**Kick-off: backward-curved centrifugal fan for air handlers**

Our air-handling customers want a centrifugal fan with backward-curved blades and its own speed-controlled motor, ready to wire. It blows into an open plenum, so it needs no scroll. We plan 20,000 a year.

**Duty**
- At least 2,000 m³/h against 350 Pa, running continuously for 40,000 hours without service.
- Single-phase supply, 200 to 277 V, 50/60 Hz; at most 520 W and 3.5 A. Harmonics to EN 61000-3-2.
- Speed set by a 0 to 10 V signal; a potential-free contact reports faults.

**Fit**
- Within 360 mm diameter and 190 mm depth, from the inlet end to the rearmost point. At most 5 kg, since one person fits it overhead.
- The host's fixed inlet ring measures 206 mm outside and reaches 5 mm into the fan. It must never be touched.
- Hosts use one of two brackets: four M6 screws on an 80 mm circle at the rear, or four M6 bolts on a 162 mm circle round the motor.
- The shaft lies level, or stands upright with the inlet facing down. The host supplies the guard.

**Surroundings**
- Air from -25 to 60 °C, with spray and condensation; IP54.
- Balance grade G6.3 or better, because the hosts are light sheet-metal boxes.

**Cost**
Factory cost should stay under 75 euros, electronics included.

**Means**
We have winding, plastics moulding, machining, welding, laser cutting, presses, metal spinning, painting and final test in house. Regular suppliers cover iron and light-alloy castings, forgings, extrusions, sintered parts, rubber goods, magnets, populated boards, cables and standard hardware.

Please come back with a layout, the reasons for it, and a frank list of what remains to be proved.

## Design

Heights below are measured from the open end of the inlet neck.

## What the air asks of the motor

The duty is 2,000/3,600 × 350 = 194 W of air power. I provide 375 W at the rotor, so the wheel must reach 52% efficiency. With 310 mm blade tips at 2,435 rpm the tip speed is 39.5 m/s and the dynamic pressure 0.6 × 39.5² = 936 Pa; the duty needs 37% of that. Torque is 375/255 = 1.47 N·m.

A four-pole induction motor would be simpler, but turns at about 1,400 rpm on 50 Hz. Even a 350 mm wheel then has only 0.6 × 25.7² = 396 Pa at its tips, and the duty would need 88% of it. The motor therefore gets permanent magnets and an electronic drive, which the speed signal needs anyway.

## Fitting a motor into 190 mm

| Choice | Alternative | Why it loses |
|---|---|---|
| Outer rotor inside the wheel | Motor behind the wheel | 111 mm wheel + 55 mm across the bearings + 65 mm electronics = 231 mm |
| Ferrite magnets | Neodymium | Dearer, and a shorter magnet saves no depth here |
| Mains choke | Active power-factor stage | Draws less current, but costs more; 3.5 A allows the choke |
| Aluminium wheel | Steel of the same gauge | Adds about 1.3 kg, for 5.7 kg in all |

The rotor is a steel cup, open towards the electronics. The stator stands inside it, and the wheel surrounds it. The rotor's centre of mass lies at about 67 mm, between bearings centred at 55 and 102 mm, so two 6001 bearings suffice.

## A thin wheel, stiffened by its shape

Back plate, shroud and six blades are 1.2 mm 5052-H32. A blade of about 40 g at 115 mm radius pulls with 0.04 × 255² × 0.115 = 300 N. Taken wholly across a plain 150 × 75 mm panel held at both plates, that bends the sheet to about 52 MPa. Two pressed beads, 2.2 mm deep, stiffen each blade. But the welds are three 14 mm stitches an edge: gathered there, the same moment gives 52 × 150/42 = 186 MPa, and annealed 5052 yields at about 90 MPa. The stitches must be lengthened, unless a calculation with curve and beads clears them. Both plates have a 7.5 mm turned rim.

The shroud's neck has a 211.6 mm bore, which leaves 2.8 mm round the host's ring.

G6.3 at this speed allows 6.3/255 = 0.025 mm of eccentricity. The wheel's centring play alone can give 0.02 mm, and 0.046 mm at the tolerance limits, so the complete rotor is balanced in two planes, with clips on both rims.

## Torque that never enters the shaft

Torque passes from eight magnets to the cup, a welded flange and six M4 screws. At 58 mm radius the screws share 25 N. The shaft carries only weight, thrust, preload and unbalance.

The magnets leave a 0.7 mm gap round an 84 mm stator, 40 mm long. Each of twelve coils has 86 turns of 0.6 mm wire; an estimated 1.6 A gives 5.7 A/mm². The cup's 2.5 mm wall is also the magnetic return. At 0.3 T in the gap it carries 0.3 × 16.8 × 40/(2.5 × 46) = 1.75 T, which is near saturation.

A spring between hub and lower bearing gives 8.1 N/mm × 9 mm = 73 N of preload. It draws a retaining ring against the upper bearing. Rotor weight, about 19 N, and suction, about 30 N, pull the same way when the inlet faces down. If the rotor is pushed back, the hub stops it after 0.5 mm.

## One casting between stator, bearings and bracket

The stator bushing is bearing tube, bracket flange, heat sink and floor of the electronics room in one. A separate steel tube would add a fit to the bearing alignment and a joint to the heat path.

The stator is pressed on with 0.06 mm of grip, which could squeeze the lower bearing seat. The tube is therefore relieved until 11 mm past that bearing. Power module and rectifier sit on milled pedestals. Twelve fins face the air that the wheel draws through the rotor.

## Water with the inlet down

In this position the back plate is a pan. Its centre is dished to 97.7 mm, and the cup's rim stands at 104 mm. Six 9 mm holes at the flange's edge empty the dish before water reaches the rim. A skirt dips 4 mm into the cup as a labyrinth, and six 3 mm holes in the cup let condensate out.

The electronics room is closed by a gasket, cable glands, sleeved grommets and a dust cap, and breathes through a membrane vent. Metal collars set the gasket's squeeze at 25%.

## Mains on one lead, signals on another

A five-core lead brings the supply and alarm contact through an M16 gland. The three signal cores have their own M12 gland and an isolated part of the board. The choke hangs in the cover, so its heat goes into that casting.

## Materials and processes at 20,000 a year

| Piece | Material | Process and what it asks |
|---|---|---|
| Back plate, shroud, blades | Aluminium 5052-H32 | Pressed; generous radii, shallow beads |
| Rotor cup | Steel DC01 | Drawn twice; 8 mm inner corner |
| Rotor flange | Mild steel S235 | Blanked; seat turned after welding |
| Hub | Mild steel S235 | Turned; bored after welding |
| Shaft | Steel C45 | Turned, hardened, ground |
| Magnets | Ferrite | Pressed, fired, ground; plain arcs |
| Bushing, housing | Aluminium A380 | Die cast, machined; draft |
| Stator stack | Electrical steel M400-50A | Stamped, interlocked |
| End caps | PA6 V0 | Moulded; drafted slot sleeves |
| Winding | Enamelled copper | Needle wound; 3 mm slot mouths |
| Phase pins | Brass C260 | Cut and pointed from wire |
| Dust cap | Silicone | Moulded |
| Gasket; liner, wedges, labels; thermal pads | EPDM; polyester film; silicone | Cut on steel-rule dies |
| Board | FR4 | Etched, populated, soldered |
| Preload spring | Spring steel | Coiled; closed ends |

Bearings, retaining ring, choke, power module, rectifier, thermal protector, glands, vent, grommets, cables, ferrules, balance clips, washers and screws are bought.

## Order of assembly

1. Weld the wheel and finish its centring bore.
2. Weld cup, flange and hub; machine and paint them; fit shaft and magnets.
3. Insulate, wind and varnish the stator.
4. Line the bushing, then press on the stator, push the grommets over its pins and press in the bearings. Insert the rotor with its spring; fit retaining ring and dust cap.
5. Screw down module, rectifier and board. Solder their leads last, so that tightening strains no joint.
6. Connect the leads and close the housing.
7. Screw on the wheel through the inlet, balance, test and label.

## Check against the brief

| Target | Verdict |
|---|---|
| 2,000 m³/h at 350 Pa | To be tested; the wheel must reach 52% efficiency |
| 200 to 277 V, 520 W, 3.5 A | To be tested; rated 470 W, estimate 3.15 A at 200 V |
| EN 61000-3-2 | To be tested |
| 0 to 10 V, fault contact | Wired for; to be tested once the firmware is written |
| 360 × 190 mm | Met: 319 mm over the clips, 171.5 mm over the vent |
| 5 kg | Met: 4.4 kg |
| Inlet ring | Met: 2.8 mm clear when centred, about 2.4 mm with the flange bolts and the wheel's seat at the end of their play |
| Both brackets | Hole patterns met: four M6 threads on 80 mm, four 6.6 mm holes on 162 mm. But the rear one needs an opening for the vent, and the other must clear the cable glands; the buyer has yet to say whether they do, or vent and glands must move |
| Shaft level or inlet down | To be tested; drained with the inlet down, but with the shaft level water leaves the cup only over its open rim; if it lingers, the cup needs drains near its wall |
| IP54, -25 to 60 °C | To be tested |
| G6.3 | Set on each fan at balancing |
| 40,000 h | To be tested; bearing rating is about 100,000 h at 122 N thrust, but grease and capacitors will age first, so their lives in 60 °C air must be calculated |
| 75 euros | Not costed; ferrite, choke and pressed wheel serve it |

Weak spots still open:
- The blades' weld stitches must be lengthened, unless a calculation clears them.
- The cup wall is near magnetic saturation. A field calculation must confirm the torque, or the wall must be thicker.
- The bearing seats are 0.02 mm tight. At about 85 °C the aluminium outgrows the rings by as much, and only the preload then holds them. With seat and ring at their loosest, 0.0045 mm of grip is left, which is gone at about 35 °C. The rings must be bonded in, unless the preload is shown to stop them creeping.
- The link capacitors see an estimated 1.3 A of ripple each and must be bought for 1.5 A.
- Ratings of bought electronic parts still need checking against their data sheets.
- The board's mains side is still to be tested.
- Rotor and wheel have no earth lead and rely on the host's guard. I need the buyer's word that it prevents all touch; otherwise the rotor needs an earthing contact.
- Removing the board means unsoldering five pins.

design.py (build123d, millimetres) builds the pieces and their assembly, and ends with product, the parts list, where each made piece names the folder of its shop programs. Its other words: bodies: what moves as one, the first standing still; joins: how the copies of a body hold; joints: a tree, each at 0 in the pose drawn; after: joints that move first; flexible: thin and springy; cables: drawn only; order: each copy with the way it comes from, and how far; show: about six seconds of the product at work; stands: false if it is held, hung or bolted down; mounted: what a wall, door or bench holds; part_of: the larger machine; in_place: wound, tied or threaded where it sits; yearly: how many are made in a year; spec: the ratings, loads, sizes and flows of such a product; harnesses: wires and cables with their ends, holds and runs, cut to length; tolerances: datums, sizes and fits that matter, by piece. Part 1 of 2:

FILE: design.py
import math

from build123d import *


# Wheel
SHEET, RIM_R, RIM_H, RIM_BEND = 1.2, 159, 7.5, 5
NECK_R, BELL_R, SHROUD_Z, SHROUD_KNEE, SHROUD_SLOPE = 107, 18, 30.5, 150, 11
PLATE_Z = 103.5
DISH_Z, DISH_R, DISH_BEND, PILOT_D = 96.5, (68, 81), 6, 106
DISH_DRAIN_D = 9  # at the rotor flange's edge, between the screws; they empty the back plate below the cup's rim
INDEXES, INDEX_D, INDEX_R, INDEX_ANGLE = 3, 5.5, 131, -74  # holes that centre the shroud in the welding fixture
BLADES, BLADE_R, BLADE_LEAN, BLADE_CROWN, BLADE_TURN = 6, 160, 12, (-56.5, -100), 32
BLADE_OUTLINE = [(-79, 10), (-57.5, -77), (-57.5, -100), (60, -100), (88, -50, 50), (73, 10)]
BEAD_R, BEAD_H, BEAD_SKEW = 6.5, 2.2, 2
BEADS = [(-21.5, -19, 22), (-54, -16, 24)]  # height on the blade, first and last angle
CLIP_T, CLIP_W, CLIP_H, CLIP_GAP, CLIP_ANGLE = 0.6, 10, 3, 1.1, 100  # balancing decides each wheel's clips and their places

# Rotor
CUP_R, CUP_T, CUP_Z, CUP_TOP, CUP_BEND = 51, 2.5, 30.5, 104, 10.5
DRAINS, DRAIN_D, DRAIN_R = 6, 3, 17  # inside the end cap's baffle; they also let the cooling air out
RING_D, RING_BORE, RING_T, SPIGOT_H, SPIGOT_PLAY, SPIGOT_LEAD = 132, 102.15, 4.5, 1.5, 0.04, 0.3
WHEEL_SCREWS, WHEEL_SCREW_R, WHEEL_THREAD, WHEEL_HOLE_D = 6, 58, 4, 4.8
HUB_D, HUB_PLAY, HUB_COLLAR_D, HUB_Z, HUB_H = 20, 0.1, 25, 28, 13
STOP_D, STOP_BORE, END_PLAY = 14, 12.2, 0.5  # the hub's neck stops the rotor at the lower bearing
POLES, MAGNET_ARC, MAGNET_L, AIR_GAP, GLUE = 8, 41, 46, 0.7, 0.05
SHAFT_D, SHAFT_L, HUB_GRIP, JOURNAL_PLAY = 12, 82, 0.035, 0.01  # H7/s6 in the hub; the inner rings slide under the spring
BEARING_D, BEARING_W, BEARING_Z, BEARING_GRIP, BALL_PATH_R = 28, 8, (51, 98), 0.02, 10  # ISO 15 size 6001, C3 play
GROOVE_D, GROOVE_W, CIRCLIP_T = 11.5, 1.1, 1  # DIN 471
SPRING_WIRE, SPRING_D, SPRING_COILS, SPRING_FREE = 1.6, 17.6, 2, 19  # 73 N of preload

# Stator
SLOTS, STACK_D, STACK_BORE, STACK_GRIP, STACK_Z, STACK_L = 12, 84, 36, 0.06, 48, 40
TOOTH_W, SLOT_IN, SLOT_OUT, SLOT_MOUTH = 5.6, 22.3, 39.2, 3
KEY_W, KEY_H, KEY_PLAY, KEY_DRAFT = 4, 1, 0.08, 0.75  # the stack's key sets the pins to their holes
CAP_T, CAP_R, SLEEVE_T, SLEEVE_L, GUARD_H = 1.2, (20, 41.8), 1.4, 17.6, 6
LAP_L, LAP_AT, LAP_PLAY, BAFFLE_R, BAFFLE_H = 4, 0.72, 0.02, 23.4, 9
WEDGE_T, WEDGE_W, WEDGE_L = 0.35, 8.5, 47
COIL_R, COIL_END, COIL_GAP, TURNS, WIRE = (23.7, 37.4), 8, 0.6, 86, 0.6
PIN_D, PIN_L, PIN_POINT, PIN_R, PIN_GRIP, GROMMET_D, GROMMET_TAIL = 1.5, 34, 0.3, 39.7, 0.02, 5, 8.5  # the pins' feet are knurled
PHASE_ANGLES, PROTECTOR_ANGLES = (-38.5, -21.5, -8.5), (8.5, 21.5)  # of their pins
PROTECTOR_D, PROTECTOR_H, PROTECTOR_ANGLE = 9.5, 4, 30  # it lies on the coils of two phases

# Stator bushing
BODY_R, FLANGE_R, FLANGE_Z, FLANGE_T, SEAM_Z, BELLY_Z = 73, 87.5, 118, 4, 128, 114.5
ROOM_R, FLOOR_R, FLOOR_Z, FLOOR_T = 69, 53, 106, 3.2
GATE_FLAT = 0.6  # where a casting's gate is trimmed off
EAR_R, EAR_D, COLUMN_R, COLUMN_ANGLES, SPUR_ANGLE = 69.5, 18, 64.5, (-45, 75, 195), -98
TUBE_TOP, SKIRT_R, SKIRT_Z, FINS, FIN_H, STOCK = 113, 46, 100, 12, 4.5, 0.4
FLANGE_HOLE_D, FLANGE_HOLE_R, COLUMN_D = 6.6, 81, 14
COLLAR_DS, COLLAR_IN, COLLAR_PLAY = (9, 10, 9), 2, 0.1  # they enter the housing, which fits one way only
RELIEF_D, RELIEF_L, LEAD_L, LEAD_H = 35.9, 22, 1.5, 0.4  # lead-ins of 15 degrees
MOUTH_D, CATCH_D, CATCH_W, CATCH_LAND = 28.8, 30, 3, 1.5  # seat and groove for the dust cap
POST_D, POST_R, POST_ANGLES = 7, 59, (-20, 58, 118, 160, SPUR_ANGLE)
EARTH_D, EARTH_R, EARTH_ANGLE, EARTH_Z, LUG_T = 9, 60, 88, 125, 0.8

# Electronics housing
DRAFT, BAND_H, SHELL_R, SHOULDER_Z, GASKET_GAP = 1, 4.2, 72.2, 163.5, 1.5
WALL, GASKET_T = 2.5, 2
CROWN_R, CROWN_Z, LOBE_R, LOBE_W, LOBE_ARC = 48, 169.5, 45, 24, (-114, 38)
POCKET_W, POCKET_Z, VENT_AT, VENT_D = 10, 159.5, (8, -45), 6
MOUNT_R, MOUNT_DEPTH, MOUNT_BOSS_H = 40, 9, 13.2  # four M6 on an 80 circle
PAD_R, PAD_W, GLAND_Z, SEAL_Z, SEAL_L = 74.5, 24, 146, 2, 8
POWER_GLAND, CONTROL_GLAND = (97, 16, 8, 5.4), (53, 12, 5, 2.7)  # angle, EN 60423 thread, hose, seal
LABEL_T, LABEL_H, LABEL_Z, LABEL_CORNER = 0.2, 25, 147.8, 2.5
RATING_LABEL, WARNING_LABEL = (-97, 107), (-17, 80)  # angle, length

# Electronics
BOARD_R, BOARD_T, BOARD_Z, NOTCH_R, ACCESS_D, PIN_HOLE_D, WASHER_T = 65, 1.6, 120, 8.5, 7, 1.9, 0.5
MODULE_AT, MODULE_SIZE, MODULE_HOLES = (0, -33), (44.4, 22, 5.4), 39.3  # SDIP-25L
MODULE_ROWS = [(11.77, 1.1, (20.85, 18.5, 14.9, 12.55, 10.2, 6.6, 4.25, 0.65, -1.7, -4.05, -7.65, -10, -13.6, -15.95, -18.3, -20.65)),
               (-13.46, 1.5, (-20.6, -15.9, -11.2, -6.5, 0, 6.5, 11.2, 15.9, 20.6))]  # y, hole, each lead's x
SINK_Z, SINK_SIZE, THERMAL_T, THERMAL_GAP, LINER_T = 111, (50, 20), 0.5, 0.4, 0.25
RECTIFIER_AT, RECTIFIER_SIZE, RECTIFIER_HOLE_X = (-26.5, 27), (18.5, 22, 3.5), 3.5  # GBU, lying flat
RECTIFIER_LEAD_X, RECTIFIER_PITCH, RECTIFIER_SINK = -13, 5.08, (17, 22)
CHOKE_AT, CHOKE_Z, CHOKE_CORE, CHOKE_COIL, CHOKE_HOLES = (0, -29), 155.5, (45, 54, 18), (26.5, 35, 35), (36, 45)  # EI 54

# Cables as delivered: the hose's way, then each core's net, pin, colour and way to its ferrule. They curl clear of the wheel's rim
POWER_WAY = [(8, 128, 156), (50, 140, 163), (94, 137, 154), (151, 134, 112), (183, 105, 76), (189, 50, 48), (171, -15, 40), (148, -78, 39), (112, -127, 41), (77, -160, 44)]
POWER_CORES = [("N", "mains.2", "blue", [(63, -170, 54), (51, -174, 68), (32, -178, 75), (14, -179, 70)]),
               ("L", "mains.1", "black", [(49, -165, 50), (27, -168, 69), (13, -170, 78)]),
               ("PE", "earth.1", "green-yellow", [(54, -168, 51), (33, -171, 67), (15, -174, 74)]),
               ("NC", "alarm.1", "white", [(55, -172, 46), (36, -177, 51), (13, -179, 66)]),
               ("COM", "alarm.2", "white", [(54, -171, 43), (32, -174, 52), (9, -174, 60)])]
CONTROL_WAY = [(75, 98, 140), (92, 112, 129), (117, 118, 111), (150, 112, 84), (174, 94, 61), (180, 50, 41), (167, -12, 33), (145, -76, 31), (111, -124, 33), (81, -155, 36)]
CONTROL_CORES = [("+10V", "control.1", "red", [(56, -168, 39), (32, -174, 45), (13, -176, 45)]),
                 ("0-10V", "control.2", "yellow", [(57, -164, 40), (36, -169, 44), (12, -170, 39)]),
                 ("0V", "control.3", "blue", [(57, -162, 38), (33, -171, 42), (13, -174, 37)])]
FERRULE_L, POWER_FERRULE, CONTROL_FERRULE = 8, (1.4, 3, 6), (0.8, 2, 4.5)  # DIN 46228-4: bore, collar bore and length
CRIMPS, CRIMP_W = 4, 0.8


def tan(angle):
    return math.tan(math.radians(angle))


def polar(r, angle):
    return r * math.cos(math.radians(angle)), r * math.sin(math.radians(angle))


def circle_of(r, count, start=0):
    return [polar(r, start + k * 360 / count) for k in range(count)]


CUP_FLOOR, STACK_TOP, FLOOR_TOP = CUP_Z + CUP_T, STACK_Z + STACK_L, FLOOR_Z + FLOOR_T
HOUSING_Z, MODULE_Z = SEAM_Z + GASKET_GAP, SINK_Z + THERMAL_GAP
COLLAR_Z = HOUSING_Z + COLLAR_IN
SPRING_L = BEARING_Z[0] - HUB_Z - HUB_H
HUB_L = HUB_H + SPRING_L - END_PLAY
CIRCLIP_Z = BEARING_Z[1] + BEARING_W
GROOVE_TOP = CIRCLIP_Z + CIRCLIP_T - HUB_Z
MAGNET_R = (STACK_D / 2 + AIR_GAP, CUP_R - CUP_T - GLUE)
LABEL_R = SHELL_R - (LABEL_Z - HOUSING_Z) * tan(DRAFT) + GLUE
WHEEL_HOLES, DRAIN_HOLES = circle_of(WHEEL_SCREW_R, WHEEL_SCREWS), circle_of(DRAIN_R, DRAINS)
DISH_DRAIN_HOLES = circle_of(RING_D / 2, WHEEL_SCREWS, 180 / WHEEL_SCREWS)
INDEX_HOLES = circle_of(INDEX_R, INDEXES, INDEX_ANGLE)
FLANGE_HOLES, MOUNT_HOLES = circle_of(FLANGE_HOLE_R, 4, 30), circle_of(MOUNT_R, 4, 45)
COLUMNS = [polar(COLUMN_R, a) for a in COLUMN_ANGLES]
POSTS = [polar(POST_R, a) for a in POST_ANGLES]
PINS = [polar(PIN_R, a) for a in PHASE_ANGLES + PROTECTOR_ANGLES]
EARTH_AT = polar(EARTH_R, EARTH_ANGLE)
MODULE_SCREWS = [(MODULE_AT[0] + side * MODULE_HOLES / 2, MODULE_AT[1]) for side in (-1, 1)]
RECTIFIER_SCREW = (RECTIFIER_AT[0] + RECTIFIER_HOLE_X, RECTIFIER_AT[1])
RECTIFIER_LEADS = [(RECTIFIER_AT[0] + RECTIFIER_LEAD_X, RECTIFIER_AT[1] + (k - 1.5) * RECTIFIER_PITCH) for k in range(4)]
PEDESTALS = [(MODULE_AT, SINK_SIZE), (RECTIFIER_AT, RECTIFIER_SINK)]
CHOKE_SCREWS = [(CHOKE_AT[0] + side * CHOKE_HOLES[0] / 2, CHOKE_AT[1] + side * CHOKE_HOLES[1] / 2) for side in (-1, 1)]
BLADE_PLACE = Pos(*BLADE_CROWN, PLATE_Z) * Rot(90 - BLADE_LEAN, 0, 0)
PITCH = {3: 0.5, 4: 0.7, 6: 1, 12: 1.5, 16: 1.5}
# Blind threads: places, top face, size, depth
BUSHING_THREADS = [([*MODULE_SCREWS, RECTIFIER_SCREW], SINK_Z, 3, 7.2), (POSTS, BOARD_Z, 3, 7.2), (COLUMNS, COLLAR_Z, 4, 8.2), ([EARTH_AT], EARTH_Z, 4, 8)]
HOUSING_THREADS = [(MOUNT_HOLES, CROWN_Z, 6, MOUNT_DEPTH)]
CHOKE_THREADS = [([(x, -y) for x, y in CHOKE_SCREWS], -CHOKE_Z, 3, 7.3)]  # with the housing turned over about x


def outline(points):
    """A face through corners (x, y) or (x, y, radius)."""
    with BuildSketch(mode=Mode.PRIVATE) as sketch:
        with BuildLine():
            Polyline(*[p[:2] for p in points], close=True)
        make_face()
        for x, y, radius in (p for p in points if len(p) == 3):
            fillet(sketch.vertices().sort_by_distance((x, y))[0], radius)
    return sketch.sketch


def turned(points, mode=Mode.ADD):
    """Revolves corners (r, z) or (r, z, radius) about the fan's axis."""
    return revolve(Plane.XZ * outline(points), Axis.Z, mode=mode)


def posts(places, d, z, height, taper=0, mode=Mode.ADD):
    """Round posts or holes from z, upward or (negative height) downward."""
    with BuildSketch(Plane.XY.offset(z), mode=Mode.PRIVATE) as sketch:
        with Locations(*places):
            Circle(d / 2)
    extrude(sketch.sketch, height, taper=taper, mode=mode)


def tube(outer_d, inner_d, z, height, mode=Mode.ADD):
    turned([(inner_d / 2, z), (outer_d / 2, z), (outer_d / 2, z + height), (inner_d / 2, z + height)], mode)


def drill_depth(size, depth):
    """From the top face to the drill's tip, under a blind thread."""
    return depth + 2 * PITCH[size] + (size - PITCH[size]) / 2 * tan(20)


def tapped(threads, turn=Rot()):
    for places, z, size, depth in threads:
        core, tip = (size - PITCH[size]) / 2, z - drill_depth(size, depth)
        hole = turned([(0, z), (size / 2, z), (size / 2, z - depth), (core, z - depth), (core, tip + core * tan(20)), (0, tip)], Mode.PRIVATE)
        with Locations(*[turn * Pos(*at) for at in places]):
            add(hole, mode=Mode.SUBTRACT)


def gate_flat(r, z):
    """The flat at the front of a casting's rim."""
    split(bisect_by=Plane((0, GATE_FLAT - r, z), z_dir=(0, 1, -tan(DRAFT))))


# ---- Wheel ----

def plate_line(t):
    """The back plate's section, t behind its air side."""
    return [(PILOT_D / 2, DISH_Z + t), (DISH_R[0] - t / 4, DISH_Z + t, DISH_BEND - t), (DISH_R[1] - t / 4, PLATE_Z + t, DISH_BEND + t),
            (RIM_R - t, PLATE_Z + t, RIM_BEND - t), (RIM_R - t, PLATE_Z + RIM_H)]


def make_back_plate():
    with BuildPart() as plate:
        turned(plate_line(0) + plate_line(SHEET)[::-1])
        posts(WHEEL_HOLES, WHEEL_HOLE_D, DISH_Z, SHEET, mode=Mode.SUBTRACT)
        posts(DISH_DRAIN_HOLES, DISH_DRAIN_D, DISH_Z, PLATE_Z - DISH_Z, mode=Mode.SUBTRACT)
    return plate.part


def shroud_line(t):
    """The shroud's section, t behind its air side."""
    neck, top = NECK_R - SHEET + t, SHROUD_Z - t
    return [(neck, 0), (neck, top - (SHROUD_KNEE - neck) * tan(SHROUD_SLOPE), BELL_R - t), (SHROUD_KNEE, top, BELL_R),
            (RIM_R - t, top, RIM_BEND - t), (RIM_R - t, SHROUD_Z - RIM_H)]


def make_shroud():
    with BuildPart() as shroud:
        turned(shroud_line(0) + shroud_line(SHEET)[::-1])
        posts(INDEX_HOLES, INDEX_D, 0, SHROUD_Z, mode=Mode.SUBTRACT)
    return shroud.part


def blade_form(t):
    """All that lies more than t behind the blade's convex face: one arc with two beads."""
    with BuildPart() as beads:
        for y, first, last in BEADS:
            with BuildSketch(Plane(Pos(0, 0, -BLADE_R) * Rot(0, first, 0) * Plane.YZ.location)):
                with Locations(Pos(y, BLADE_R + BEAD_H - BEAD_R) * Rot(0, 0, -90)):
                    Circle(BEAD_R - t)
            revolve(axis=Axis((0, 0, -BLADE_R), (0, 1, 0)), revolution_arc=last - first)
        fillet(beads.faces().filter_by(GeomType.PLANE).edges(), BEAD_R - t - 0.5)
    with BuildPart() as form:
        with BuildSketch(Plane.XZ.offset(-25)):
            with Locations((0, -BLADE_R)):
                Circle(BLADE_R - t)
            Rectangle(220, 110, mode=Mode.INTERSECT)
        extrude(amount=145)
        add(beads.part, rotation=(0, 0, -BEAD_SKEW))
        fillet(form.edges(Select.NEW), 2 + t)
    return form.part


def make_blade():
    passage = turned([(CUP_R, 0), *shroud_line(0)[:3], (RIM_R, SHROUD_Z), (RIM_R, PLATE_Z), (CUP_R, PLATE_Z)])
    with BuildPart() as blade:
        add(blade_form(0))
        add(blade_form(SHEET), mode=Mode.SUBTRACT)
        extrude(outline(BLADE_OUTLINE), BLADE_R, both=True, mode=Mode.INTERSECT)
        add(BLADE_PLACE.inverse() * passage, mode=Mode.INTERSECT)  # its edges follow both plates
    return blade.part


def make_balance_clip():
    with BuildPart() as clip:
        with Locations((0, 0, CLIP_T - CLIP_H / 2)):
            Box(CLIP_GAP + 2 * CLIP_T, CLIP_W, CLIP_H)
        fillet(clip.edges().filter_by(Axis.Y).group_by(Axis.Z)[-1], CLIP_T)
        with Locations((0, 0, -CLIP_H / 2)):
            Box(CLIP_GAP, CLIP_W, CLIP_H, mode=Mode.SUBTRACT)
    return clip.part


# ---- Rotor ----

def cup_line(t):
    """The cup's section, t inside its outer skin."""
    return [(HUB_D / 2, CUP_Z + t), (CUP_R - t, CUP_Z + t, CUP_BEND - t), (CUP_R - t, CUP_TOP)]


def make_rotor_cup():
    with BuildPart() as cup:
        turned(cup_line(0) + cup_line(CUP_T)[::-1])
        posts(DRAIN_HOLES, DRAIN_D, CUP_Z, CUP_T, mode=Mode.SUBTRACT)
    return cup.part


def make_rotor_flange():
    with BuildPart() as ring:
        tube(RING_D, RING_BORE, 0, RING_T)
        tube(PILOT_D - SPIGOT_PLAY, RING_BORE, 0, -SPIGOT_H)  # centres the wheel
        chamfer(ring.edges().filter_by(GeomType.CIRCLE).group_by(Axis.Z)[0].sort_by(SortBy.RADIUS)[-1], SPIGOT_LEAD)
        posts(WHEEL_HOLES, WHEEL_THREAD, 0, RING_T, mode=Mode.SUBTRACT)
    return ring.part


def make_hub():
    with BuildPart() as hub:
        tube(HUB_D - HUB_PLAY, SHAFT_D, 0, HUB_H)
        tube(HUB_COLLAR_D, SHAFT_D, CUP_FLOOR - HUB_Z, HUB_Z + HUB_H - CUP_FLOOR)
        tube(STOP_D, STOP_BORE, HUB_H, HUB_L - HUB_H)
        ends = hub.edges().filter_by(GeomType.CIRCLE).group_by(Axis.Z)
        chamfer(ends[0].sort_by(SortBy.RADIUS)[-1], 0.5)
    return hub.part


def make_magnet(stock=0):
    with BuildPart() as magnet:
        with BuildSketch(Plane.XZ.rotated((0, 0, -MAGNET_ARC / 2))):
            with Locations((sum(MAGNET_R) / 2, 0)):
                Rectangle(MAGNET_R[1] - MAGNET_R[0] + 2 * stock, MAGNET_L)
        revolve(axis=Axis.Z, revolution_arc=MAGNET_ARC)
    return magnet.part


def make_shaft():
    with BuildPart() as shaft:
        tube(SHAFT_D - JOURNAL_PLAY, 0, 0, SHAFT_L)
        tube(SHAFT_D + HUB_GRIP, 0, 0, HUB_H)
        ends = shaft.edges().filter_by(GeomType.CIRCLE).sort_by(Axis.Z)
        chamfer([ends[0], ends[-1]], 0.8)
        tube(SHAFT_D, GROOVE_D, GROOVE_TOP - GROOVE_W, GROOVE_W, Mode.SUBTRACT)
    return shaft.part


def make_preload_spring():
    with BuildPart() as spring:
        tube(SPRING_D, SPRING_D - 2 * SPRING_WIRE, 0, SPRING_L)
    return spring.part


def make_inner_ring():
    with BuildPart() as ring:
        tube(17.1, SHAFT_D, 0, BEARING_W)
        with Locations((0, 0, BEARING_W / 2)):
            Torus(BALL_PATH_R, 2.42, mode=Mode.SUBTRACT)
    return ring.part


def make_outer_ring():
    with BuildPart() as ring:
        tube(BEARING_D, 23, 0, BEARING_W)
        tube(23, 17.2, 0.3, BEARING_W - 0.6)  # shields
        with Locations((0, 0, BEARING_W / 2)):
            Torus(BALL_PATH_R, 2.38)  # balls and cage
    return ring.part


def make_circlip():
    with BuildPart() as clip:
        with BuildSketch():
            Circle(7.5)
            with Locations((7, 0)):
                RectangleRounded(4, 7.5, 1.5)
                Rectangle(6, 1, mode=Mode.SUBTRACT)
            Circle(GROOVE_D / 2, mode=Mode.SUBTRACT)
            with Locations((7.4, 2.1), (7.4, -2.1)):
                Circle(0.85, mode=Mode.SUBTRACT)
        extrude(amount=CIRCLIP_T)
    return clip.part


def make_dust_cap():
    r = MOUTH_D / 2 + 0.25  # seals in the tube's mouth
    with BuildPart() as cap:
        turned([(0, 1.5), (r + 1.9, 1.5, 0.5), (r + 2, 0), (r, 0), (r, -CATCH_LAND), (CATCH_D / 2, -CATCH_LAND - 0.6),
                (r - 0.4, -4.5), (r - 1.3, -4.5), (r - 1.5, 0, 0.6), (0, 0)])
    return cap.part


# ---- Stator ----

def slot(inset=0):
    """One slot between two parallel-sided teeth, on the x axis."""
    half = lambda x: x * tan(180 / SLOTS) - (TOOTH_W / 2 + inset) / math.cos(math.pi / SLOTS)
    a, b = SLOT_IN + inset, SLOT_OUT - inset
    return outline([(a, -half(a)), (b, -half(b)), (b, half(b)), (a, half(a))])


def make_stack():
    with BuildPart() as stack:
        with BuildSketch():
            Circle(STACK_D / 2)
            Circle(STACK_BORE / 2, mode=Mode.SUBTRACT)
            with Locations((STACK_BORE / 2, 0)):
                Rectangle(2 * KEY_H, KEY_W)
            opening = slot()
            with PolarLocations(0, SLOTS):
                add(opening, mode=Mode.SUBTRACT)
            with PolarLocations(STACK_D / 2, SLOTS):
                Rectangle(10, SLOT_MOUTH, mode=Mode.SUBTRACT)
        extrude(amount=STACK_L)
    return stack.part


def make_end_cap():
    """Its slot sleeves end in tongues and sockets by turns, which lap into those of the other cap."""
    with BuildPart() as tongue:
        extrude(slot(0.05), -SLEEVE_L, taper=0.5)
        extrude(Pos(0, 0, -SLEEVE_L) * slot(LAP_AT + LAP_PLAY), -LAP_L, taper=0.5)
    with BuildPart() as socket:
        extrude(slot(0.05), -SLEEVE_L - LAP_L, taper=0.5)
        extrude(Pos(0, 0, -SLEEVE_L) * slot(LAP_AT - LAP_PLAY), -LAP_L, taper=-0.5, mode=Mode.SUBTRACT)
    with BuildPart() as room:
        extrude(Pos(0, 0, CAP_T) * slot(SLEEVE_T), -SLEEVE_L - LAP_L - CAP_T, taper=-0.5)
        with BuildSketch(Plane.XY.offset(CAP_T)):
            with Locations((STACK_D / 2, 0)):
                Rectangle(12, SLOT_MOUTH)
        extrude(amount=-SLEEVE_L - LAP_L - CAP_T, taper=-0.5)
    with BuildPart() as cap:
        tube(2 * CAP_R[1], 2 * CAP_R[0], 0, CAP_T)
        with PolarLocations(0, SLOTS // 2):
            add(tongue.part)
            add(socket.part, rotation=(0, 0, 360 / SLOTS))
        with PolarLocations(0, SLOTS):
            add(room.part, mode=Mode.SUBTRACT)
        with BuildSketch(Plane.XY.offset(CAP_T)):  # guards keep the coils on the teeth
            with PolarLocations(COIL_R[1] + 1, SLOTS, 180 / SLOTS):
                Rectangle(1.2, 13)
        extrude(amount=GUARD_H - CAP_T, taper=1)
        turned([(BAFFLE_R - CAP_T, CAP_T), (BAFFLE_R, CAP_T), (BAFFLE_R - 0.15, BAFFLE_H), (BAFFLE_R - CAP_T + 0.15, BAFFLE_H)])  # screens them from the drains
        posts(PINS, 4, CAP_T, GUARD_H - CAP_T, 1)
        posts(PINS, PIN_D - PIN_GRIP, CAP_T, GUARD_H, mode=Mode.SUBTRACT)
    return cap.part


def make_slot_wedge():
    """A strip that shuts a slot's mouth."""
    with BuildPart() as wedge:
        with BuildSketch():
            RectangleRounded(WEDGE_L, WEDGE_W, 2)
        extrude(amount=WEDGE_T)
    return wedge.part


def make_winding():
    """Twelve tooth coils in star; each phase ends in a tail wrapped round its pin."""
    with BuildPart() as teeth:
        with BuildSketch(Plane.XY.offset(-CAP_T)):
            Circle(STACK_D / 2)
            room = slot(SLEEVE_T)
            with PolarLocations(0, SLOTS):
                add(room, mode=Mode.SUBTRACT)
        extrude(amount=STACK_L + 2 * CAP_T)
    with BuildPart() as winding:
        (a, b), top = COIL_R, STACK_L + COIL_END
        turned([(a, -COIL_END, 4), (b, -COIL_END, 3), (b, top, 3), (a, top, 4)])
        add(teeth.part, mode=Mode.SUBTRACT)
        with PolarLocations(b, SLOTS):
            Box(20, COIL_GAP, 3 * STACK_L, mode=Mode.SUBTRACT)
        with BuildSketch(Plane.XY.offset(STACK_L + GUARD_H)):
            with Locations(*[Rot(0, 0, angle) * Pos(PIN_R - 2.5, 0) for angle in PHASE_ANGLES]):
                SlotCenterToCenter(5, PIN_D + 2 * WIRE)
            with Locations(*PINS):
                Circle(PIN_D / 2 + 0.02, mode=Mode.SUBTRACT)
        extrude(amount=3 * WIRE)
    return winding.part


def make_protector():
    """A sleeved bimetal switch; each lead is wrapped round its pin."""
    at = polar(sum(COIL_R) / 2, PROTECTOR_ANGLE)
    with BuildPart() as protector:
        posts([at], PROTECTOR_D, 0, PROTECTOR_H)
        fillet(protector.edges().sort_by(Axis.Z)[-1], 1)
        with BuildSketch():
            for pin in PINS[3:]:
                SlotCenterPoint((Vector(at) + pin) / 2, pin, 1)
        extrude(amount=1)
        posts(PINS[3:], PIN_D + 2 * WIRE, 1, -3 * WIRE)
        posts(PINS[3:], PIN_D + 0.04, 1, -3 * WIRE, mode=Mode.SUBTRACT)
    return protector.part


def make_phase_pin():
    with BuildPart() as pin:
        tube(PIN_D, 0, 0, PIN_L)
        chamfer(pin.edges().filter_by(GeomType.CIRCLE), PIN_POINT)
    return pin.part


def make_grommet():
    r, bore, waist = GROMMET_D / 2 + 0.2, PIN_D / 2 - 0.15, FLOOR_T + LINER_T
    with BuildPart() as grommet:
        turned([(bore, 2), (r + 1.3, 2), (r + 1.3, 0), (r, 0), (r, -waist), (r + 0.4, -waist), (bore + 1, -waist - 2),
                (bore + 0.8, -waist - GROMMET_TAIL), (bore + 0.3, -waist - GROMMET_TAIL), (bore, 1 - waist - GROMMET_TAIL)])  # its tail sleeves the pin
    return grommet.part


def bushing_casting():
    seat, bore, top = STACK_BORE / 2 + STOCK, BEARING_D / 2 - STOCK, FLANGE_Z + FLANGE_T
    low, high = BEARING_Z[0] + BEARING_W - STOCK, BEARING_Z[1] + STOCK
    rim, key_gap = SEAM_Z + STOCK, KEY_PLAY + STACK_L * tan(KEY_DRAFT)
    with BuildPart() as casting:
        turned([(FLANGE_R, FLANGE_Z), (FLANGE_R - 0.2, top, 0.8), (BODY_R, top, 0.8), (BODY_R - 0.2, rim),  # flange and wall
                (ROOM_R, rim), (ROOM_R - 0.6, BELLY_Z + FLOOR_T, 2), (FLOOR_R - 0.6, FLOOR_TOP, 2),  # dish
                (seat + 0.2, FLOOR_TOP, 1), (seat - 0.2, TUBE_TOP), (bore, TUBE_TOP), (bore - 0.6, high),  # upper bearing pocket
                (12.6, high), (11.9, (low + high) / 2), (12.6, low),
                (bore - 0.6, low), (bore, STACK_Z), (seat, STACK_Z),  # lower bearing pocket
                (seat + 0.55, STACK_TOP - STOCK), (seat + 1.1, STACK_TOP - STOCK), (seat + 1.5, FLOOR_Z, 1.5),  # stator seat
                (SKIRT_R - 1.4, FLOOR_Z, 1), (SKIRT_R - 1, SKIRT_Z), (SKIRT_R + 1, SKIRT_Z), (SKIRT_R + 1.3, FLOOR_Z, 1),  # labyrinth
                (FLOOR_R, FLOOR_Z, 3), (ROOM_R, BELLY_Z), (BODY_R - 0.2, BELLY_Z, 2.5), (BODY_R, FLANGE_Z, 0.8)])
        with BuildSketch(Plane.XY.offset(FLOOR_Z)):  # fins in the air that the wheel draws through labyrinth and drains
            with PolarLocations((seat + SKIRT_R) / 2, FINS):
                Rectangle(SKIRT_R - seat, 2.6)
        extrude(amount=-FIN_H, taper=4)
        fillet(casting.edges(Select.NEW), 0.8)
        ear = turned([(0, FLANGE_Z), (EAR_D / 2, FLANGE_Z), (EAR_D / 2 - 0.3, BELLY_Z - 0.5, 3), (0, BELLY_Z - 0.5)], Mode.PRIVATE)
        with Locations(*[Rot(0, 0, a) * Pos(EAR_R, 0) for a in COLUMN_ANGLES]):
            add(ear)
        posts([polar(FLOOR_R + 9, SPUR_ANGLE)], 4.5, BELLY_Z - 1.5, -4.5, 4)  # ejector pad
        add(dish_posts())
        fillet(casting.edges(Select.NEW).filter_by(lambda edge: edge.center().Z < FLANGE_Z - 1), 0.6)
        for at, d in zip(COLUMNS, COLLAR_DS):
            posts([at], d + 2 * STOCK, COLLAR_Z + STOCK, SEAM_Z - COLLAR_Z, -3)
        posts(COLUMNS, 3.2, COLLAR_Z + STOCK, -12.5, 1.5, Mode.SUBTRACT)
        posts([*MODULE_SCREWS, RECTIFIER_SCREW], 8, FLOOR_Z, SKIRT_Z - FLOOR_Z, 3)
        fillet(casting.edges(Select.NEW), 0.6)
        with BuildSketch(Plane.XY.offset(STACK_Z)):  # keyway
            with Locations((STACK_BORE / 2 + 1, 0)):
                Rectangle(2 * (KEY_H + 1 + key_gap), KEY_W + 2 * key_gap)
        extrude(amount=STACK_L + 1, taper=KEY_DRAFT, mode=Mode.SUBTRACT)
        gate_flat(FLANGE_R, FLANGE_Z)
    return casting.part


def dish_posts():
    """Screw columns, board posts, earth boss and the pedestals of module and rectifier, standing in the bushing's dish."""
    with BuildPart() as inside:
        for places, d, top in ((COLUMNS, COLUMN_D, SEAM_Z + STOCK), (POSTS, POST_D, BOARD_Z + STOCK), ([EARTH_AT], EARTH_D, EARTH_Z)):
            posts(places, d, top, FLOOR_Z - top, -2)
        with BuildSketch(Plane.XY.offset(SINK_Z + STOCK)):
            for at, size in PEDESTALS:
                with Locations(at):
                    RectangleRounded(*size, 3)
        extrude(amount=-3, taper=-10)
        turned([(0, FLOOR_Z + 2), (FLOOR_R, FLOOR_Z + 2), (ROOM_R, BELLY_Z + 2), (BODY_R, FLANGE_Z + 1), (BODY_R, COLLAR_Z), (0, COLLAR_Z)], Mode.INTERSECT)
    return inside.part


def make_stator_bushing():
    seat, relief, bore = (STACK_BORE + STACK_GRIP) / 2, RELIEF_D / 2, (BEARING_D - BEARING_GRIP) / 2
    step, shoulder, catch = STACK_Z + RELIEF_L, BEARING_Z[0] + BEARING_W, TUBE_TOP - CATCH_LAND - CATCH_W
    with BuildPart() as facing:  # the sealing face, and collars that locate the housing and limit the gasket's squeeze
        tube(2 * FLANGE_R, 0, SEAM_Z, 10)
        for at, d in zip(COLUMNS, COLLAR_DS):
            posts([at], d - COLLAR_PLAY, SEAM_Z, COLLAR_Z - SEAM_Z, mode=Mode.SUBTRACT)
    with BuildPart() as bushing:
        add(bushing_casting())
        add(facing.part, mode=Mode.SUBTRACT)
        turned([(relief - LEAD_H, STACK_Z), (relief, STACK_Z + LEAD_L), (relief, step - LEAD_L), (seat, step),  # the stack grips well past the lower bearing
                (seat, STACK_TOP), (seat + 5, STACK_TOP), (seat + 5, STACK_Z)], Mode.SUBTRACT)
        turned([(0, STACK_Z), (bore + LEAD_H, STACK_Z), (bore, STACK_Z + LEAD_L), (bore, shoulder), (0, shoulder)], Mode.SUBTRACT)
        turned([(0, BEARING_Z[1]), (bore, BEARING_Z[1]), (bore, catch - LEAD_L), (MOUTH_D / 2, catch), (MOUTH_D / 2, TUBE_TOP), (0, TUBE_TOP)], Mode.SUBTRACT)
        tube(CATCH_D, 0, catch, CATCH_W, Mode.SUBTRACT)
        for at, size in PEDESTALS:
            with Locations((*at, SINK_Z + STOCK)):
                Box(size[0] + 0.4, size[1] + 0.4, 2 * STOCK, mode=Mode.SUBTRACT)
        posts(POSTS, POST_D + 1, BOARD_Z, 2 * STOCK, mode=Mode.SUBTRACT)
        posts(FLANGE_HOLES, FLANGE_HOLE_D, FLANGE_Z, FLANGE_T, mode=Mode.SUBTRACT)
        posts(PINS, GROMMET_D, FLOOR_Z, FLOOR_T, mode=Mode.SUBTRACT)
        tapped(BUSHING_THREADS)
    return bushing.part


# ---- Electronics ----

def gland_place(angle):
    """The middle of a gland's pad, z pointing out of the housing."""
    return Rot(0, 0, angle) * Pos(PAD_R - (GLAND_Z - HOUSING_Z + STOCK) * tan(DRAFT), 0, GLAND_Z) * Rot(0, 90 - DRAFT, 0)


def crown(t):
    """The raised mounting face with the vent's lobe, t under its skin."""
    with BuildPart() as raised:
        with BuildSketch(Plane.XY.offset(SHOULDER_Z - t)) as plan:
            Circle(CROWN_R - t)
            with BuildLine(mode=Mode.PRIVATE):
                arc = CenterArc((0, 0), LOBE_R, *LOBE_ARC)
            SlotArc(arc, LOBE_W - 2 * t)
            fillet(plan.vertices().filter_by(lambda corner: corner.Y < -1).sort_by_distance((0, 0))[:2], 3 + t)
        extrude(amount=CROWN_Z - SHOULDER_Z, taper=12)
        fillet(raised.faces().sort_by(Axis.Z)[-1].edges(), 4 - t)
    return raised.part


def housing_casting():
    ceiling, wall_r = SHOULDER_Z - WALL, lambda z: SHELL_R - (z - HOUSING_Z) * tan(DRAFT)
    band, rim = HOUSING_Z + BAND_H, HOUSING_Z - STOCK
    with BuildPart() as pads:
        with BuildSketch(Plane.XY.offset(rim)):
            with Locations(*[Rot(0, 0, gland[0]) * Pos(PAD_R - 5, 0) for gland in (POWER_GLAND, CONTROL_GLAND)]):
                RectangleRounded(10, PAD_W, 2)
        extrude(amount=POCKET_Z - rim, taper=DRAFT)
    with BuildPart() as room:
        turned([(0, rim), (SHELL_R - WALL, rim), (SHELL_R - WALL - 1, ceiling, 1.5), (0, ceiling)])
        add(crown(WALL))
        with BuildSketch(Plane.XY.offset(rim)):  # screw columns
            with Locations(*[Rot(0, 0, a) * Pos(COLUMN_R + 5, 0) for a in COLUMN_ANGLES]):
                SlotCenterToCenter(10, COLUMN_D)
        extrude(amount=ceiling - rim, taper=-1.7, mode=Mode.SUBTRACT)
        fillet(room.edges(Select.NEW).filter_by(lambda edge: edge.center().Z > HOUSING_Z + 1), 0.8)
        posts(MOUNT_HOLES, 13.5, CROWN_Z, -MOUNT_BOSS_H, 3, Mode.SUBTRACT)
        posts(CHOKE_SCREWS, 8, CHOKE_Z, CROWN_Z - CHOKE_Z, -3, Mode.SUBTRACT)
    with BuildPart() as casting:
        turned([(0, rim), (BODY_R, rim), (BODY_R - 0.2, band - 1), (wall_r(band), band), (wall_r(SHOULDER_Z), SHOULDER_Z, 3), (0, SHOULDER_Z)])
        add(crown(0))
        fillet(casting.faces().filter_by(Plane.XY).group_by(Axis.Z)[1][0].inner_wires().edges(), 1)
        add(pads.part)
        fillet(casting.edges(Select.NEW).filter_by(lambda edge: edge.center().Z > band), 0.8)
        add(room.part, mode=Mode.SUBTRACT)
        with BuildSketch(Plane.XY.offset(POCKET_Z)):  # pockets for the screw heads
            with Locations(*[Rot(0, 0, a) * Pos(COLUMN_R + 5, 0) for a in COLUMN_ANGLES]):
                SlotCenterToCenter(10, POCKET_W)
        extrude(amount=SHOULDER_Z - POCKET_Z, taper=-5, mode=Mode.SUBTRACT)
        posts(COLUMNS, 6.6, rim, 26.4, 1.9, Mode.SUBTRACT)
        posts(MOUNT_HOLES, 4.6, CROWN_Z, -MOUNT_DEPTH - 1, 3, Mode.SUBTRACT)
        gate_flat(BODY_R, rim)
    return casting.part


def make_housing():
    with BuildPart() as housing:
        add(housing_casting())
        split(bisect_by=Plane.XY.offset(HOUSING_Z))
        for at, d in zip(COLUMNS, COLLAR_DS):
            posts([at], d, HOUSING_Z, COLLAR_IN, mode=Mode.SUBTRACT)
        tapped(CHOKE_THREADS, Rot(180, 0, 0))
        posts(COLUMNS, 4.5, POCKET_Z, -10, mode=Mode.SUBTRACT)
        posts([VENT_AT], VENT_D, CROWN_Z, -5, mode=Mode.SUBTRACT)
        tapped(HOUSING_THREADS)
        for angle, thread, *_ in (POWER_GLAND, CONTROL_GLAND):
            with Locations(gland_place(angle)):
                Hole(thread / 2, 10)
    return housing.part


def make_gasket():
    with BuildPart() as gasket:
        with BuildSketch():
            Circle(BODY_R - 0.3)
            Circle(ROOM_R, mode=Mode.SUBTRACT)
            with Locations(*COLUMNS):
                Circle(max(COLLAR_DS) / 2 + 3)
                Circle(max(COLLAR_DS) / 2, mode=Mode.SUBTRACT)
        extrude(amount=GASKET_T)
    return gasket.part


def make_gland(thread, hose, _):
    with BuildPart() as gland:
        with BuildSketch(Plane.XY, Plane.XY.offset(9)):
            RegularPolygon(thread / 2 + 1.5, 6, major_radius=False)
        extrude(amount=5)
        turned([(0, -8), (thread / 2, -8), (thread / 2, 14), (thread / 2 + 1.4, 14), (thread / 2 + 1.4, 21, 4), (0, 21)])
        Hole(hose / 2)
        tube(thread - 4, 0, SEAL_Z, SEAL_L, Mode.SUBTRACT)
    return gland.part


def make_gland_seal(thread, hose, bore):
    with BuildPart() as seal:
        tube(thread - 3, bore, SEAL_Z, SEAL_L)
        tube(hose - 0.6, 0, SEAL_Z + SEAL_L / 2, SEAL_L, Mode.SUBTRACT)  # its outer half grips the hose
    return seal.part


def make_vent():
    r = VENT_D / 2 + 0.2
    with BuildPart() as vent:
        turned([(0, 2), (3.5, 2, 6), (6.5, 0.4), (6.5, 0), (r, 0), (r, -WALL), (r + 0.5, -WALL), (r - 0.6, -5), (0, -5)])
    return vent.part


def make_label(length):
    """Wrapped about its y axis, the middle of its sticky side at the origin."""
    arc = math.degrees(length / (LABEL_R + LABEL_T / 2))
    with BuildPart() as label:
        with BuildSketch(Plane(Pos(0, 0, -LABEL_R) * Rot(0, -arc / 2, 0) * Plane.YZ.location)):
            with Locations((0, LABEL_R + LABEL_T / 2)):
                Rectangle(LABEL_H, LABEL_T)
        revolve(axis=Axis((0, 0, -LABEL_R), (0, 1, 0)), revolution_arc=arc)
        fillet(label.edges().sort_by(SortBy.LENGTH)[:4], LABEL_CORNER)
    return label.part


def label_place(angle):
    return Rot(0, 0, angle + 90) * Pos(0, -LABEL_R, LABEL_Z) * Rot(90 - DRAFT, 0, 0)


def make_liner():
    with BuildPart() as liner:
        with BuildSketch():
            Circle(FLOOR_R - 1.5)
            Circle(STACK_BORE / 2 + 2.5, mode=Mode.SUBTRACT)
            with Locations((MODULE_AT[0], MODULE_AT[1] - 5)):
                RectangleRounded(SINK_SIZE[0] + 2, SINK_SIZE[1] + 22, 3, mode=Mode.SUBTRACT)
            with Locations((RECTIFIER_AT[0], RECTIFIER_AT[1] + 10)):
                RectangleRounded(RECTIFIER_SINK[0] + 2, RECTIFIER_SINK[1] + 22, 3, mode=Mode.SUBTRACT)
            with Locations(*PINS):
                Circle(GROMMET_D / 2 + 0.3, mode=Mode.SUBTRACT)
        extrude(amount=LINER_T)
    return liner.part


def make_thermal_pad():
    with BuildPart() as pad:
        with BuildSketch():
            RectangleRounded(*SINK_SIZE, 3)
            with GridLocations(MODULE_HOLES, 0, 2, 1):
                Circle(1.7, mode=Mode.SUBTRACT)
        extrude(amount=THERMAL_T)
    return pad.part


def make_rectifier_pad():
    with BuildPart() as pad:
        with BuildSketch():
            RectangleRounded(RECTIFIER_SIZE[0] + 4, RECTIFIER_SIZE[1] + 1, 3)
            with Locations((RECTIFIER_HOLE_X, 0)):
                Circle(1.7, mode=Mode.SUBTRACT)
        extrude(amount=THERMAL_T)
    return pad.part


def make_rectifier():
    with BuildPart() as rectifier:
        Box(*RECTIFIER_SIZE, align=(Align.CENTER, Align.CENTER, Align.MIN))
        posts([(RECTIFIER_HOLE_X, 0)], 3.8, 0, RECTIFIER_SIZE[2], mode=Mode.SUBTRACT)
        with Locations((RECTIFIER_LEAD_X, 0, 2)), GridLocations(0, RECTIFIER_PITCH, 1, 4):
            Box(0.5, 1.1, BOARD_Z + BOARD_T - MODULE_Z - 1, align=(Align.CENTER, Align.CENTER, Align.MIN))
            Box(5, 1.1, 0.5, align=(Align.MIN, Align.CENTER, Align.MIN))
    return rectifier.part


def make_choke_core():
    length, width, height = CHOKE_CORE
    with BuildPart() as core:
        Box(length, width, height)
        with GridLocations(0, width / 2, 1, 2):
            Box(width / 2, width / 6, height, mode=Mode.SUBTRACT)
        with GridLocations(*CHOKE_HOLES, 2, 2):
            Hole(1.75)
    return core.part


def make_choke_coil():
    with BuildPart() as coil:
        Box(*CHOKE_COIL)
        fillet(coil.edges().filter_by(Axis.X), 8)
        add(make_choke_core(), mode=Mode.SUBTRACT)
    return coil.part


def make_power_module():
    with BuildPart() as module:
        with BuildSketch():
            Rectangle(*MODULE_SIZE[:2])
            with GridLocations(MODULE_HOLES + 4, 0, 2, 1):
                SlotCenterToCenter(4, 3.4, mode=Mode.SUBTRACT)
        extrude(amount=MODULE_SIZE[2])
        for y, _, xs in MODULE_ROWS:
            with Locations(*[(x, y, 3) for x in xs]):
                Box(0.6, 0.4, BOARD_Z + BOARD_T - MODULE_Z - 2, align=(Align.CENTER, Align.CENTER, Align.MIN))
                Box(0.6, 3, 0.4, align=(Align.CENTER, Align.MAX if y > 0 else Align.MIN, Align.MIN))
    return module.part


def board_outline():
    with BuildSketch() as sketch:
        Circle(BOARD_R)
        with Locations(*COLUMNS, EARTH_AT):
            Circle(NOTCH_R, mode=Mode.SUBTRACT)
        with Locations(*MODULE_SCREWS, RECTIFIER_SCREW):
            Circle(ACCESS_D / 2, mode=Mode.SUBTRACT)
    return sketch.sketch


def make_board():
    with BuildPart() as board:
        extrude(board_outline(), BOARD_T)
        posts(POSTS, 3.2, 0, BOARD_T, mode=Mode.SUBTRACT)
        posts(PINS, PIN_HOLE_D, 0, BOARD_T, mode=Mode.SUBTRACT)
        posts(RECTIFIER_LEADS, 1.6, 0, BOARD_T, mode=Mode.SUBTRACT)
        for y, hole, xs in MODULE_ROWS:
            posts([(MODULE_AT[0] + x, MODULE_AT[1] + y) for x in xs], hole, 0, BOARD_T, mode=Mode.SUBTRACT)
    return board.part


def make_ferrule(bore, _, collar_l):
    with BuildPart() as ferrule:
        tube(bore + 0.3, bore, collar_l - 1, FERRULE_L + 1)
        for k in range(CRIMPS):
            tube(bore + 0.3, bore + 0.14, collar_l + (k + 0.3) * FERRULE_L / CRIMPS, CRIMP_W, Mode.SUBTRACT)
    return ferrule.part


def make_ferrule_collar(bore, collar_bore, collar_l):
    a, b = collar_bore / 2, bore / 2 + 0.15
    with BuildPart() as collar:
        turned([(a, 0), (a + 0.25, 0), (a + 0.25, collar_l - 1.5), (b + 0.3, collar_l), (b, collar_l), (b, collar_l - 1), (a, collar_l - 2)])
    return collar.part


def core_ends(cores):
    return [Pos(points[-1]) * Rot(0, -90, 0) for *_, points in cores]


def make_screw(size, length):
    """ISO 7045 pan head."""
    d, h = {3: (5.6, 2.4), 4: (8, 3.1)}[size]
    with BuildPart() as screw:
        turned([(0, -length), (size / 2, -length), (size / 2, 0), (d / 2, 0), (d / 2, h, h / 2), (0, h)])
        with BuildSketch(Plane.XY.offset(h)):
            Rectangle(d / 2, size / 5)
            Rectangle(size / 5, d / 2)
        extrude(amount=-h / 2, mode=Mode.SUBTRACT)
    return screw.part


def make_spring_washer(size):
    with BuildPart() as washer:
        tube(*{3: (7, 3.2), 4: (9, 4.3)}[size], 0, WASHER_T)  # DIN 137, drawn pressed flat
    return washer.part

if __name__ == "__main__":
    blade, magnet, end_cap, pin, grommet, clip = make_blade(), make_magnet(), make_end_cap(), make_phase_pin(), make_grommet(), make_balance_clip()
    inner_ring, outer_ring, wedge = make_inner_ring(), make_outer_ring(), make_slot_wedge()
    assembly = Compound(children=[
        Location() * make_stator_bushing(),  # Stator bushing-1
        Pos(0, 0, STACK_Z) * make_stack(),  # Stack-1
        Pos(0, 0, STACK_TOP) * end_cap,  # End cap-1
        Pos(0, 0, STACK_Z) * Rot(180, 0, 360 / SLOTS) * end_cap,  # End cap-2
        Pos(0, 0, STACK_Z) * make_winding(),  # Winding-1
        *[Rot(0, 0, k * 360 / SLOTS) * Pos(SLOT_OUT - SLEEVE_T, 0, STACK_Z + STACK_L / 2) * Rot(0, -90, 0) * wedge for k in range(SLOTS)],  # Slot wedge
        Pos(0, 0, STACK_TOP + COIL_END) * make_protector(),  # Thermal protector-1
        *[Pos(*at, STACK_TOP + CAP_T) * pin for at in PINS],  # Phase pin
        *[Pos(*at, FLOOR_TOP + LINER_T) * grommet for at in PINS],  # Grommet
        *[Pos(0, 0, z) * outer_ring for z in BEARING_Z],  # Bearing outer ring
        *[Pos(0, 0, z) * inner_ring for z in BEARING_Z],  # Bearing inner ring
        Pos(0, 0, TUBE_TOP) * make_dust_cap(),  # Dust cap-1
        Pos(0, 0, FLOOR_TOP) * make_liner(),  # Liner-1
        Pos(*MODULE_AT, SINK_Z) * make_thermal_pad(),  # Thermal pad-1
        Pos(*MODULE_AT, MODULE_Z) * make_power_module(),  # Power module-1
        *[Pos(*at, MODULE_Z + MODULE_SIZE[2]) * make_spring_washer(3) for at in MODULE_SCREWS],  # Module washer
        *[Pos(*at, MODULE_Z + MODULE_SIZE[2] + WASHER_T) * make_screw(3, 12) for at in MODULE_SCREWS],  # Module screw, thread lock
        Pos(*RECTIFIER_AT, SINK_Z) * make_rectifier_pad(),  # Rectifier pad-1
        Pos(*RECTIFIER_AT, MODULE_Z) * make_rectifier(),  # Rectifier-1
        Pos(*RECTIFIER_SCREW, MODULE_Z + RECTIFIER_SIZE[2]) * make_spring_washer(3),  # Rectifier washer-1
        Pos(*RECTIFIER_SCREW, MODULE_Z + RECTIFIER_SIZE[2] + WASHER_T) * make_screw(3, 10),  # Rectifier screw, thread lock-1
        Pos(0, 0, BOARD_Z) * make_board(),  # Board-1
        *[Pos(*at, BOARD_Z + BOARD_T) * make_screw(3, 8) for at in POSTS],  # Board screw, thread lock
        Pos(*EARTH_AT, EARTH_Z + LUG_T) * make_spring_washer(4),  # Earth washer-1
        Pos(*EARTH_AT, EARTH_Z + LUG_T + WASHER_T) * make_screw(4, 8),  # Earth screw-1
        Pos(0, 0, SEAM_Z - (GASKET_T - GASKET_GAP) / 2) * make_gasket(),  # Gasket-1
        Location() * make_housing(),  # Housing-1
        *[Pos(*at, POCKET_Z) * make_screw(4, 35) for at in COLUMNS],  # Housing screw, thread lock
        Pos(*CHOKE_AT, CHOKE_Z - CHOKE_CORE[2] / 2) * make_choke_core(),  # Choke core-1
        Pos(*CHOKE_AT, CHOKE_Z - CHOKE_CORE[2] / 2) * make_choke_coil(),  # Choke coil-1
        *[Pos(*at, CHOKE_Z - CHOKE_CORE[2] - WASHER_T) * make_spring_washer(3) for at in CHOKE_SCREWS],  # Choke washer
        *[Pos(*at, CHOKE_Z - CHOKE_CORE[2] - WASHER_T) * Rot(180, 0, 0) * make_screw(3, 25) for at in CHOKE_SCREWS],  # Choke screw, thread lock
        gland_place(POWER_GLAND[0]) * make_gland(*POWER_GLAND[1:]),  # Power gland-1
        gland_place(CONTROL_GLAND[0]) * make_gland(*CONTROL_GLAND[1:]),  # Control gland-1
        gland_place(POWER_GLAND[0]) * make_gland_seal(*POWER_GLAND[1:]),  # Power gland seal-1
        gland_place(CONTROL_GLAND[0]) * make_gland_seal(*CONTROL_GLAND[1:]),  # Control gland seal-1
        Pos(*VENT_AT, CROWN_Z) * make_vent(),  # Vent-1
        label_place(RATING_LABEL[0]) * make_label(RATING_LABEL[1]),  # Rating label-1
        label_place(WARNING_LABEL[0]) * make_label(WARNING_LABEL[1]),  # Warning label-1
        Location() * make_rotor_cup(),  # Rotor cup-1
        Pos(0, 0, DISH_Z + SHEET) * make_rotor_flange(),  # Rotor flange-1
        Pos(0, 0, HUB_Z) * make_hub(),  # Hub-1
        Pos(0, 0, HUB_Z) * make_shaft(),  # Shaft-1
        *[Rot(0, 0, k * 360 / POLES) * Pos(0, 0, STACK_Z + STACK_L / 2) * magnet for k in range(POLES)],  # Magnet
        Pos(0, 0, HUB_Z + HUB_H) * make_preload_spring(),  # Preload spring-1
        Pos(0, 0, CIRCLIP_Z) * make_circlip(),  # Circlip-1
        Location() * make_back_plate(),  # Back plate-1
        *[Rot(0, 0, BLADE_TURN + k * 360 / BLADES) * BLADE_PLACE * blade for k in range(BLADES)],  # Blade
        Location() * make_shroud(),  # Shroud-1
        *[Pos(*at, DISH_Z) * Rot(180, 0, 0) * make_screw(WHEEL_THREAD, 6) for at in WHEEL_HOLES],  # Wheel screw, thread lock
        Rot(0, 0, CLIP_ANGLE) * Pos(RIM_R - SHEET / 2, 0, PLATE_Z + RIM_H) * clip,  # Balance clip-1
        Rot(0, 0, CLIP_ANGLE) * Pos(RIM_R - SHEET / 2, 0, SHROUD_Z - RIM_H) * Rot(180, 0, 0) * clip,  # Balance clip-2
        *[end * make_ferrule(*POWER_FERRULE) for end in core_ends(POWER_CORES)],  # Power ferrule
        *[end * make_ferrule_collar(*POWER_FERRULE) for end in core_ends(POWER_CORES)],  # Power ferrule collar
        *[end * make_ferrule(*CONTROL_FERRULE) for end in core_ends(CONTROL_CORES)],  # Control ferrule
        *[end * make_ferrule_collar(*CONTROL_FERRULE) for end in core_ends(CONTROL_CORES)],  # Control ferrule collar
    ])


def copies(name, count):
    return [f"{name}-{k + 1}" for k in range(count)]


def made(folder, material, finish, **more):
    return {"folder": folder, "material": material, "finish": finish, **more}


def put(names, way, travel):
    return {"put": names, "from": way, "travel": travel}


def gland_pieces(name, thread, cores):
    unit = f"cable gland M{thread}x1.5 IP68 with sealing ring and {len(cores)}-hole insert"
    threads = [{"male": True, "d": thread, "pitch": PITCH[thread], "from": [0, 0, 0], "to": [0, 0, -8]}]
    return {f"{name} gland": {"bought": unit, "material": "PA6", "finish": "black plastic", "threads": threads},
            f"{name} gland seal": {"bought": unit, "material": "rubber NBR", "finish": "black rubber"}}


def outward(gland):
    return list(gland_place(gland[0]).z_axis.direction)


def curve(points, steps):
    """The inner points of a smooth line."""
    line = Spline(*map(tuple, points))
    return [list(line @ (k / steps)) for k in range(1, steps)]


def harness(name, gland, size, way, cores, ends, amps):
    """Wires in a hose from a gland: they end on plugs inside and in ferrules outside."""
    place, axis, hose = gland_place(gland[0]), outward(gland), f"sleeve {gland[2] - 1}"
    on_axis = lambda z: list((place * Pos(0, 0, z)).position)
    ferrules = {net: {"on": f"{name} ferrule-{k}", "drawn": f"{name} ferrule collar-{k}", "by": "ferrule", "at": points[-1], "out": [1, 0, 0]}
                for k, (net, _, _, points) in enumerate(cores, 1)}
    return {
        "name": name, "after": "Gasket-1",  # it comes already threaded through the gland of the loose housing
        "ends": {key: end for key, (end, *_) in ends.items()} | ferrules,
        "holds": {"inner": {"at": on_axis(-11), "along": axis},
                  "gland": {"by": f"{name} gland seal-1", "at": on_axis(SEAL_Z + SEAL_L - 1), "along": axis, "after": "Housing screw, thread lock-3"},
                  "outer": {"at": way[-1], "along": [*polar(1, 215), 0]}},
        "runs": [{"via": ["inner", 20, "gland"], "cover": "ties"},
                 {"via": ["gland", 0, *curve([on_axis(21), on_axis(30), *way], 36), "outer"], "cover": hose, "dressed": True},
                 *[["inner", *loop, key] for key, (_, *loop) in ends.items()],  # long enough to plug in with the housing 80 mm off
                 *[{"via": ["outer", 0, *curve([way[-1], *points], 8), net], "dressed": True} for net, _, _, points in cores]],
        "wires": [[net, pin, f"{net}.1", f"{size} {colour}", amps.get(net, 0)] for net, pin, colour, _ in cores],
    }


ABOVE, BELOW = [0, 0, 1], [0, 0, -1]
CHOKE = "power-factor choke EI 54 x 18, 10 mH 3.2 A, class F, with leads"
BLADE_COPIES, MAGNET_COPIES, PIN_COPIES = copies("Blade", BLADES), copies("Magnet", POLES), copies("Phase pin", len(PINS))
WEDGE_COPIES, GROMMET_COPIES = copies("Slot wedge", SLOTS), copies("Grommet", len(PINS))
WHEEL_SCREW_COPIES = copies("Wheel screw, thread lock", WHEEL_SCREWS)

product = {
    "name": "Backward-curved EC centrifugal fan, 310 mm",
    "yearly": 20000,
    "pieces": {
        "Back plate": made("back_plate", "aluminium 5052-H32", "aluminium"),
        "Blade": made("blade", "aluminium 5052-H32", "aluminium"),
        "Shroud": made("shroud", "aluminium 5052-H32", "aluminium"),
        "Rotor cup": made("rotor_cup", "steel DC01", "black paint"),
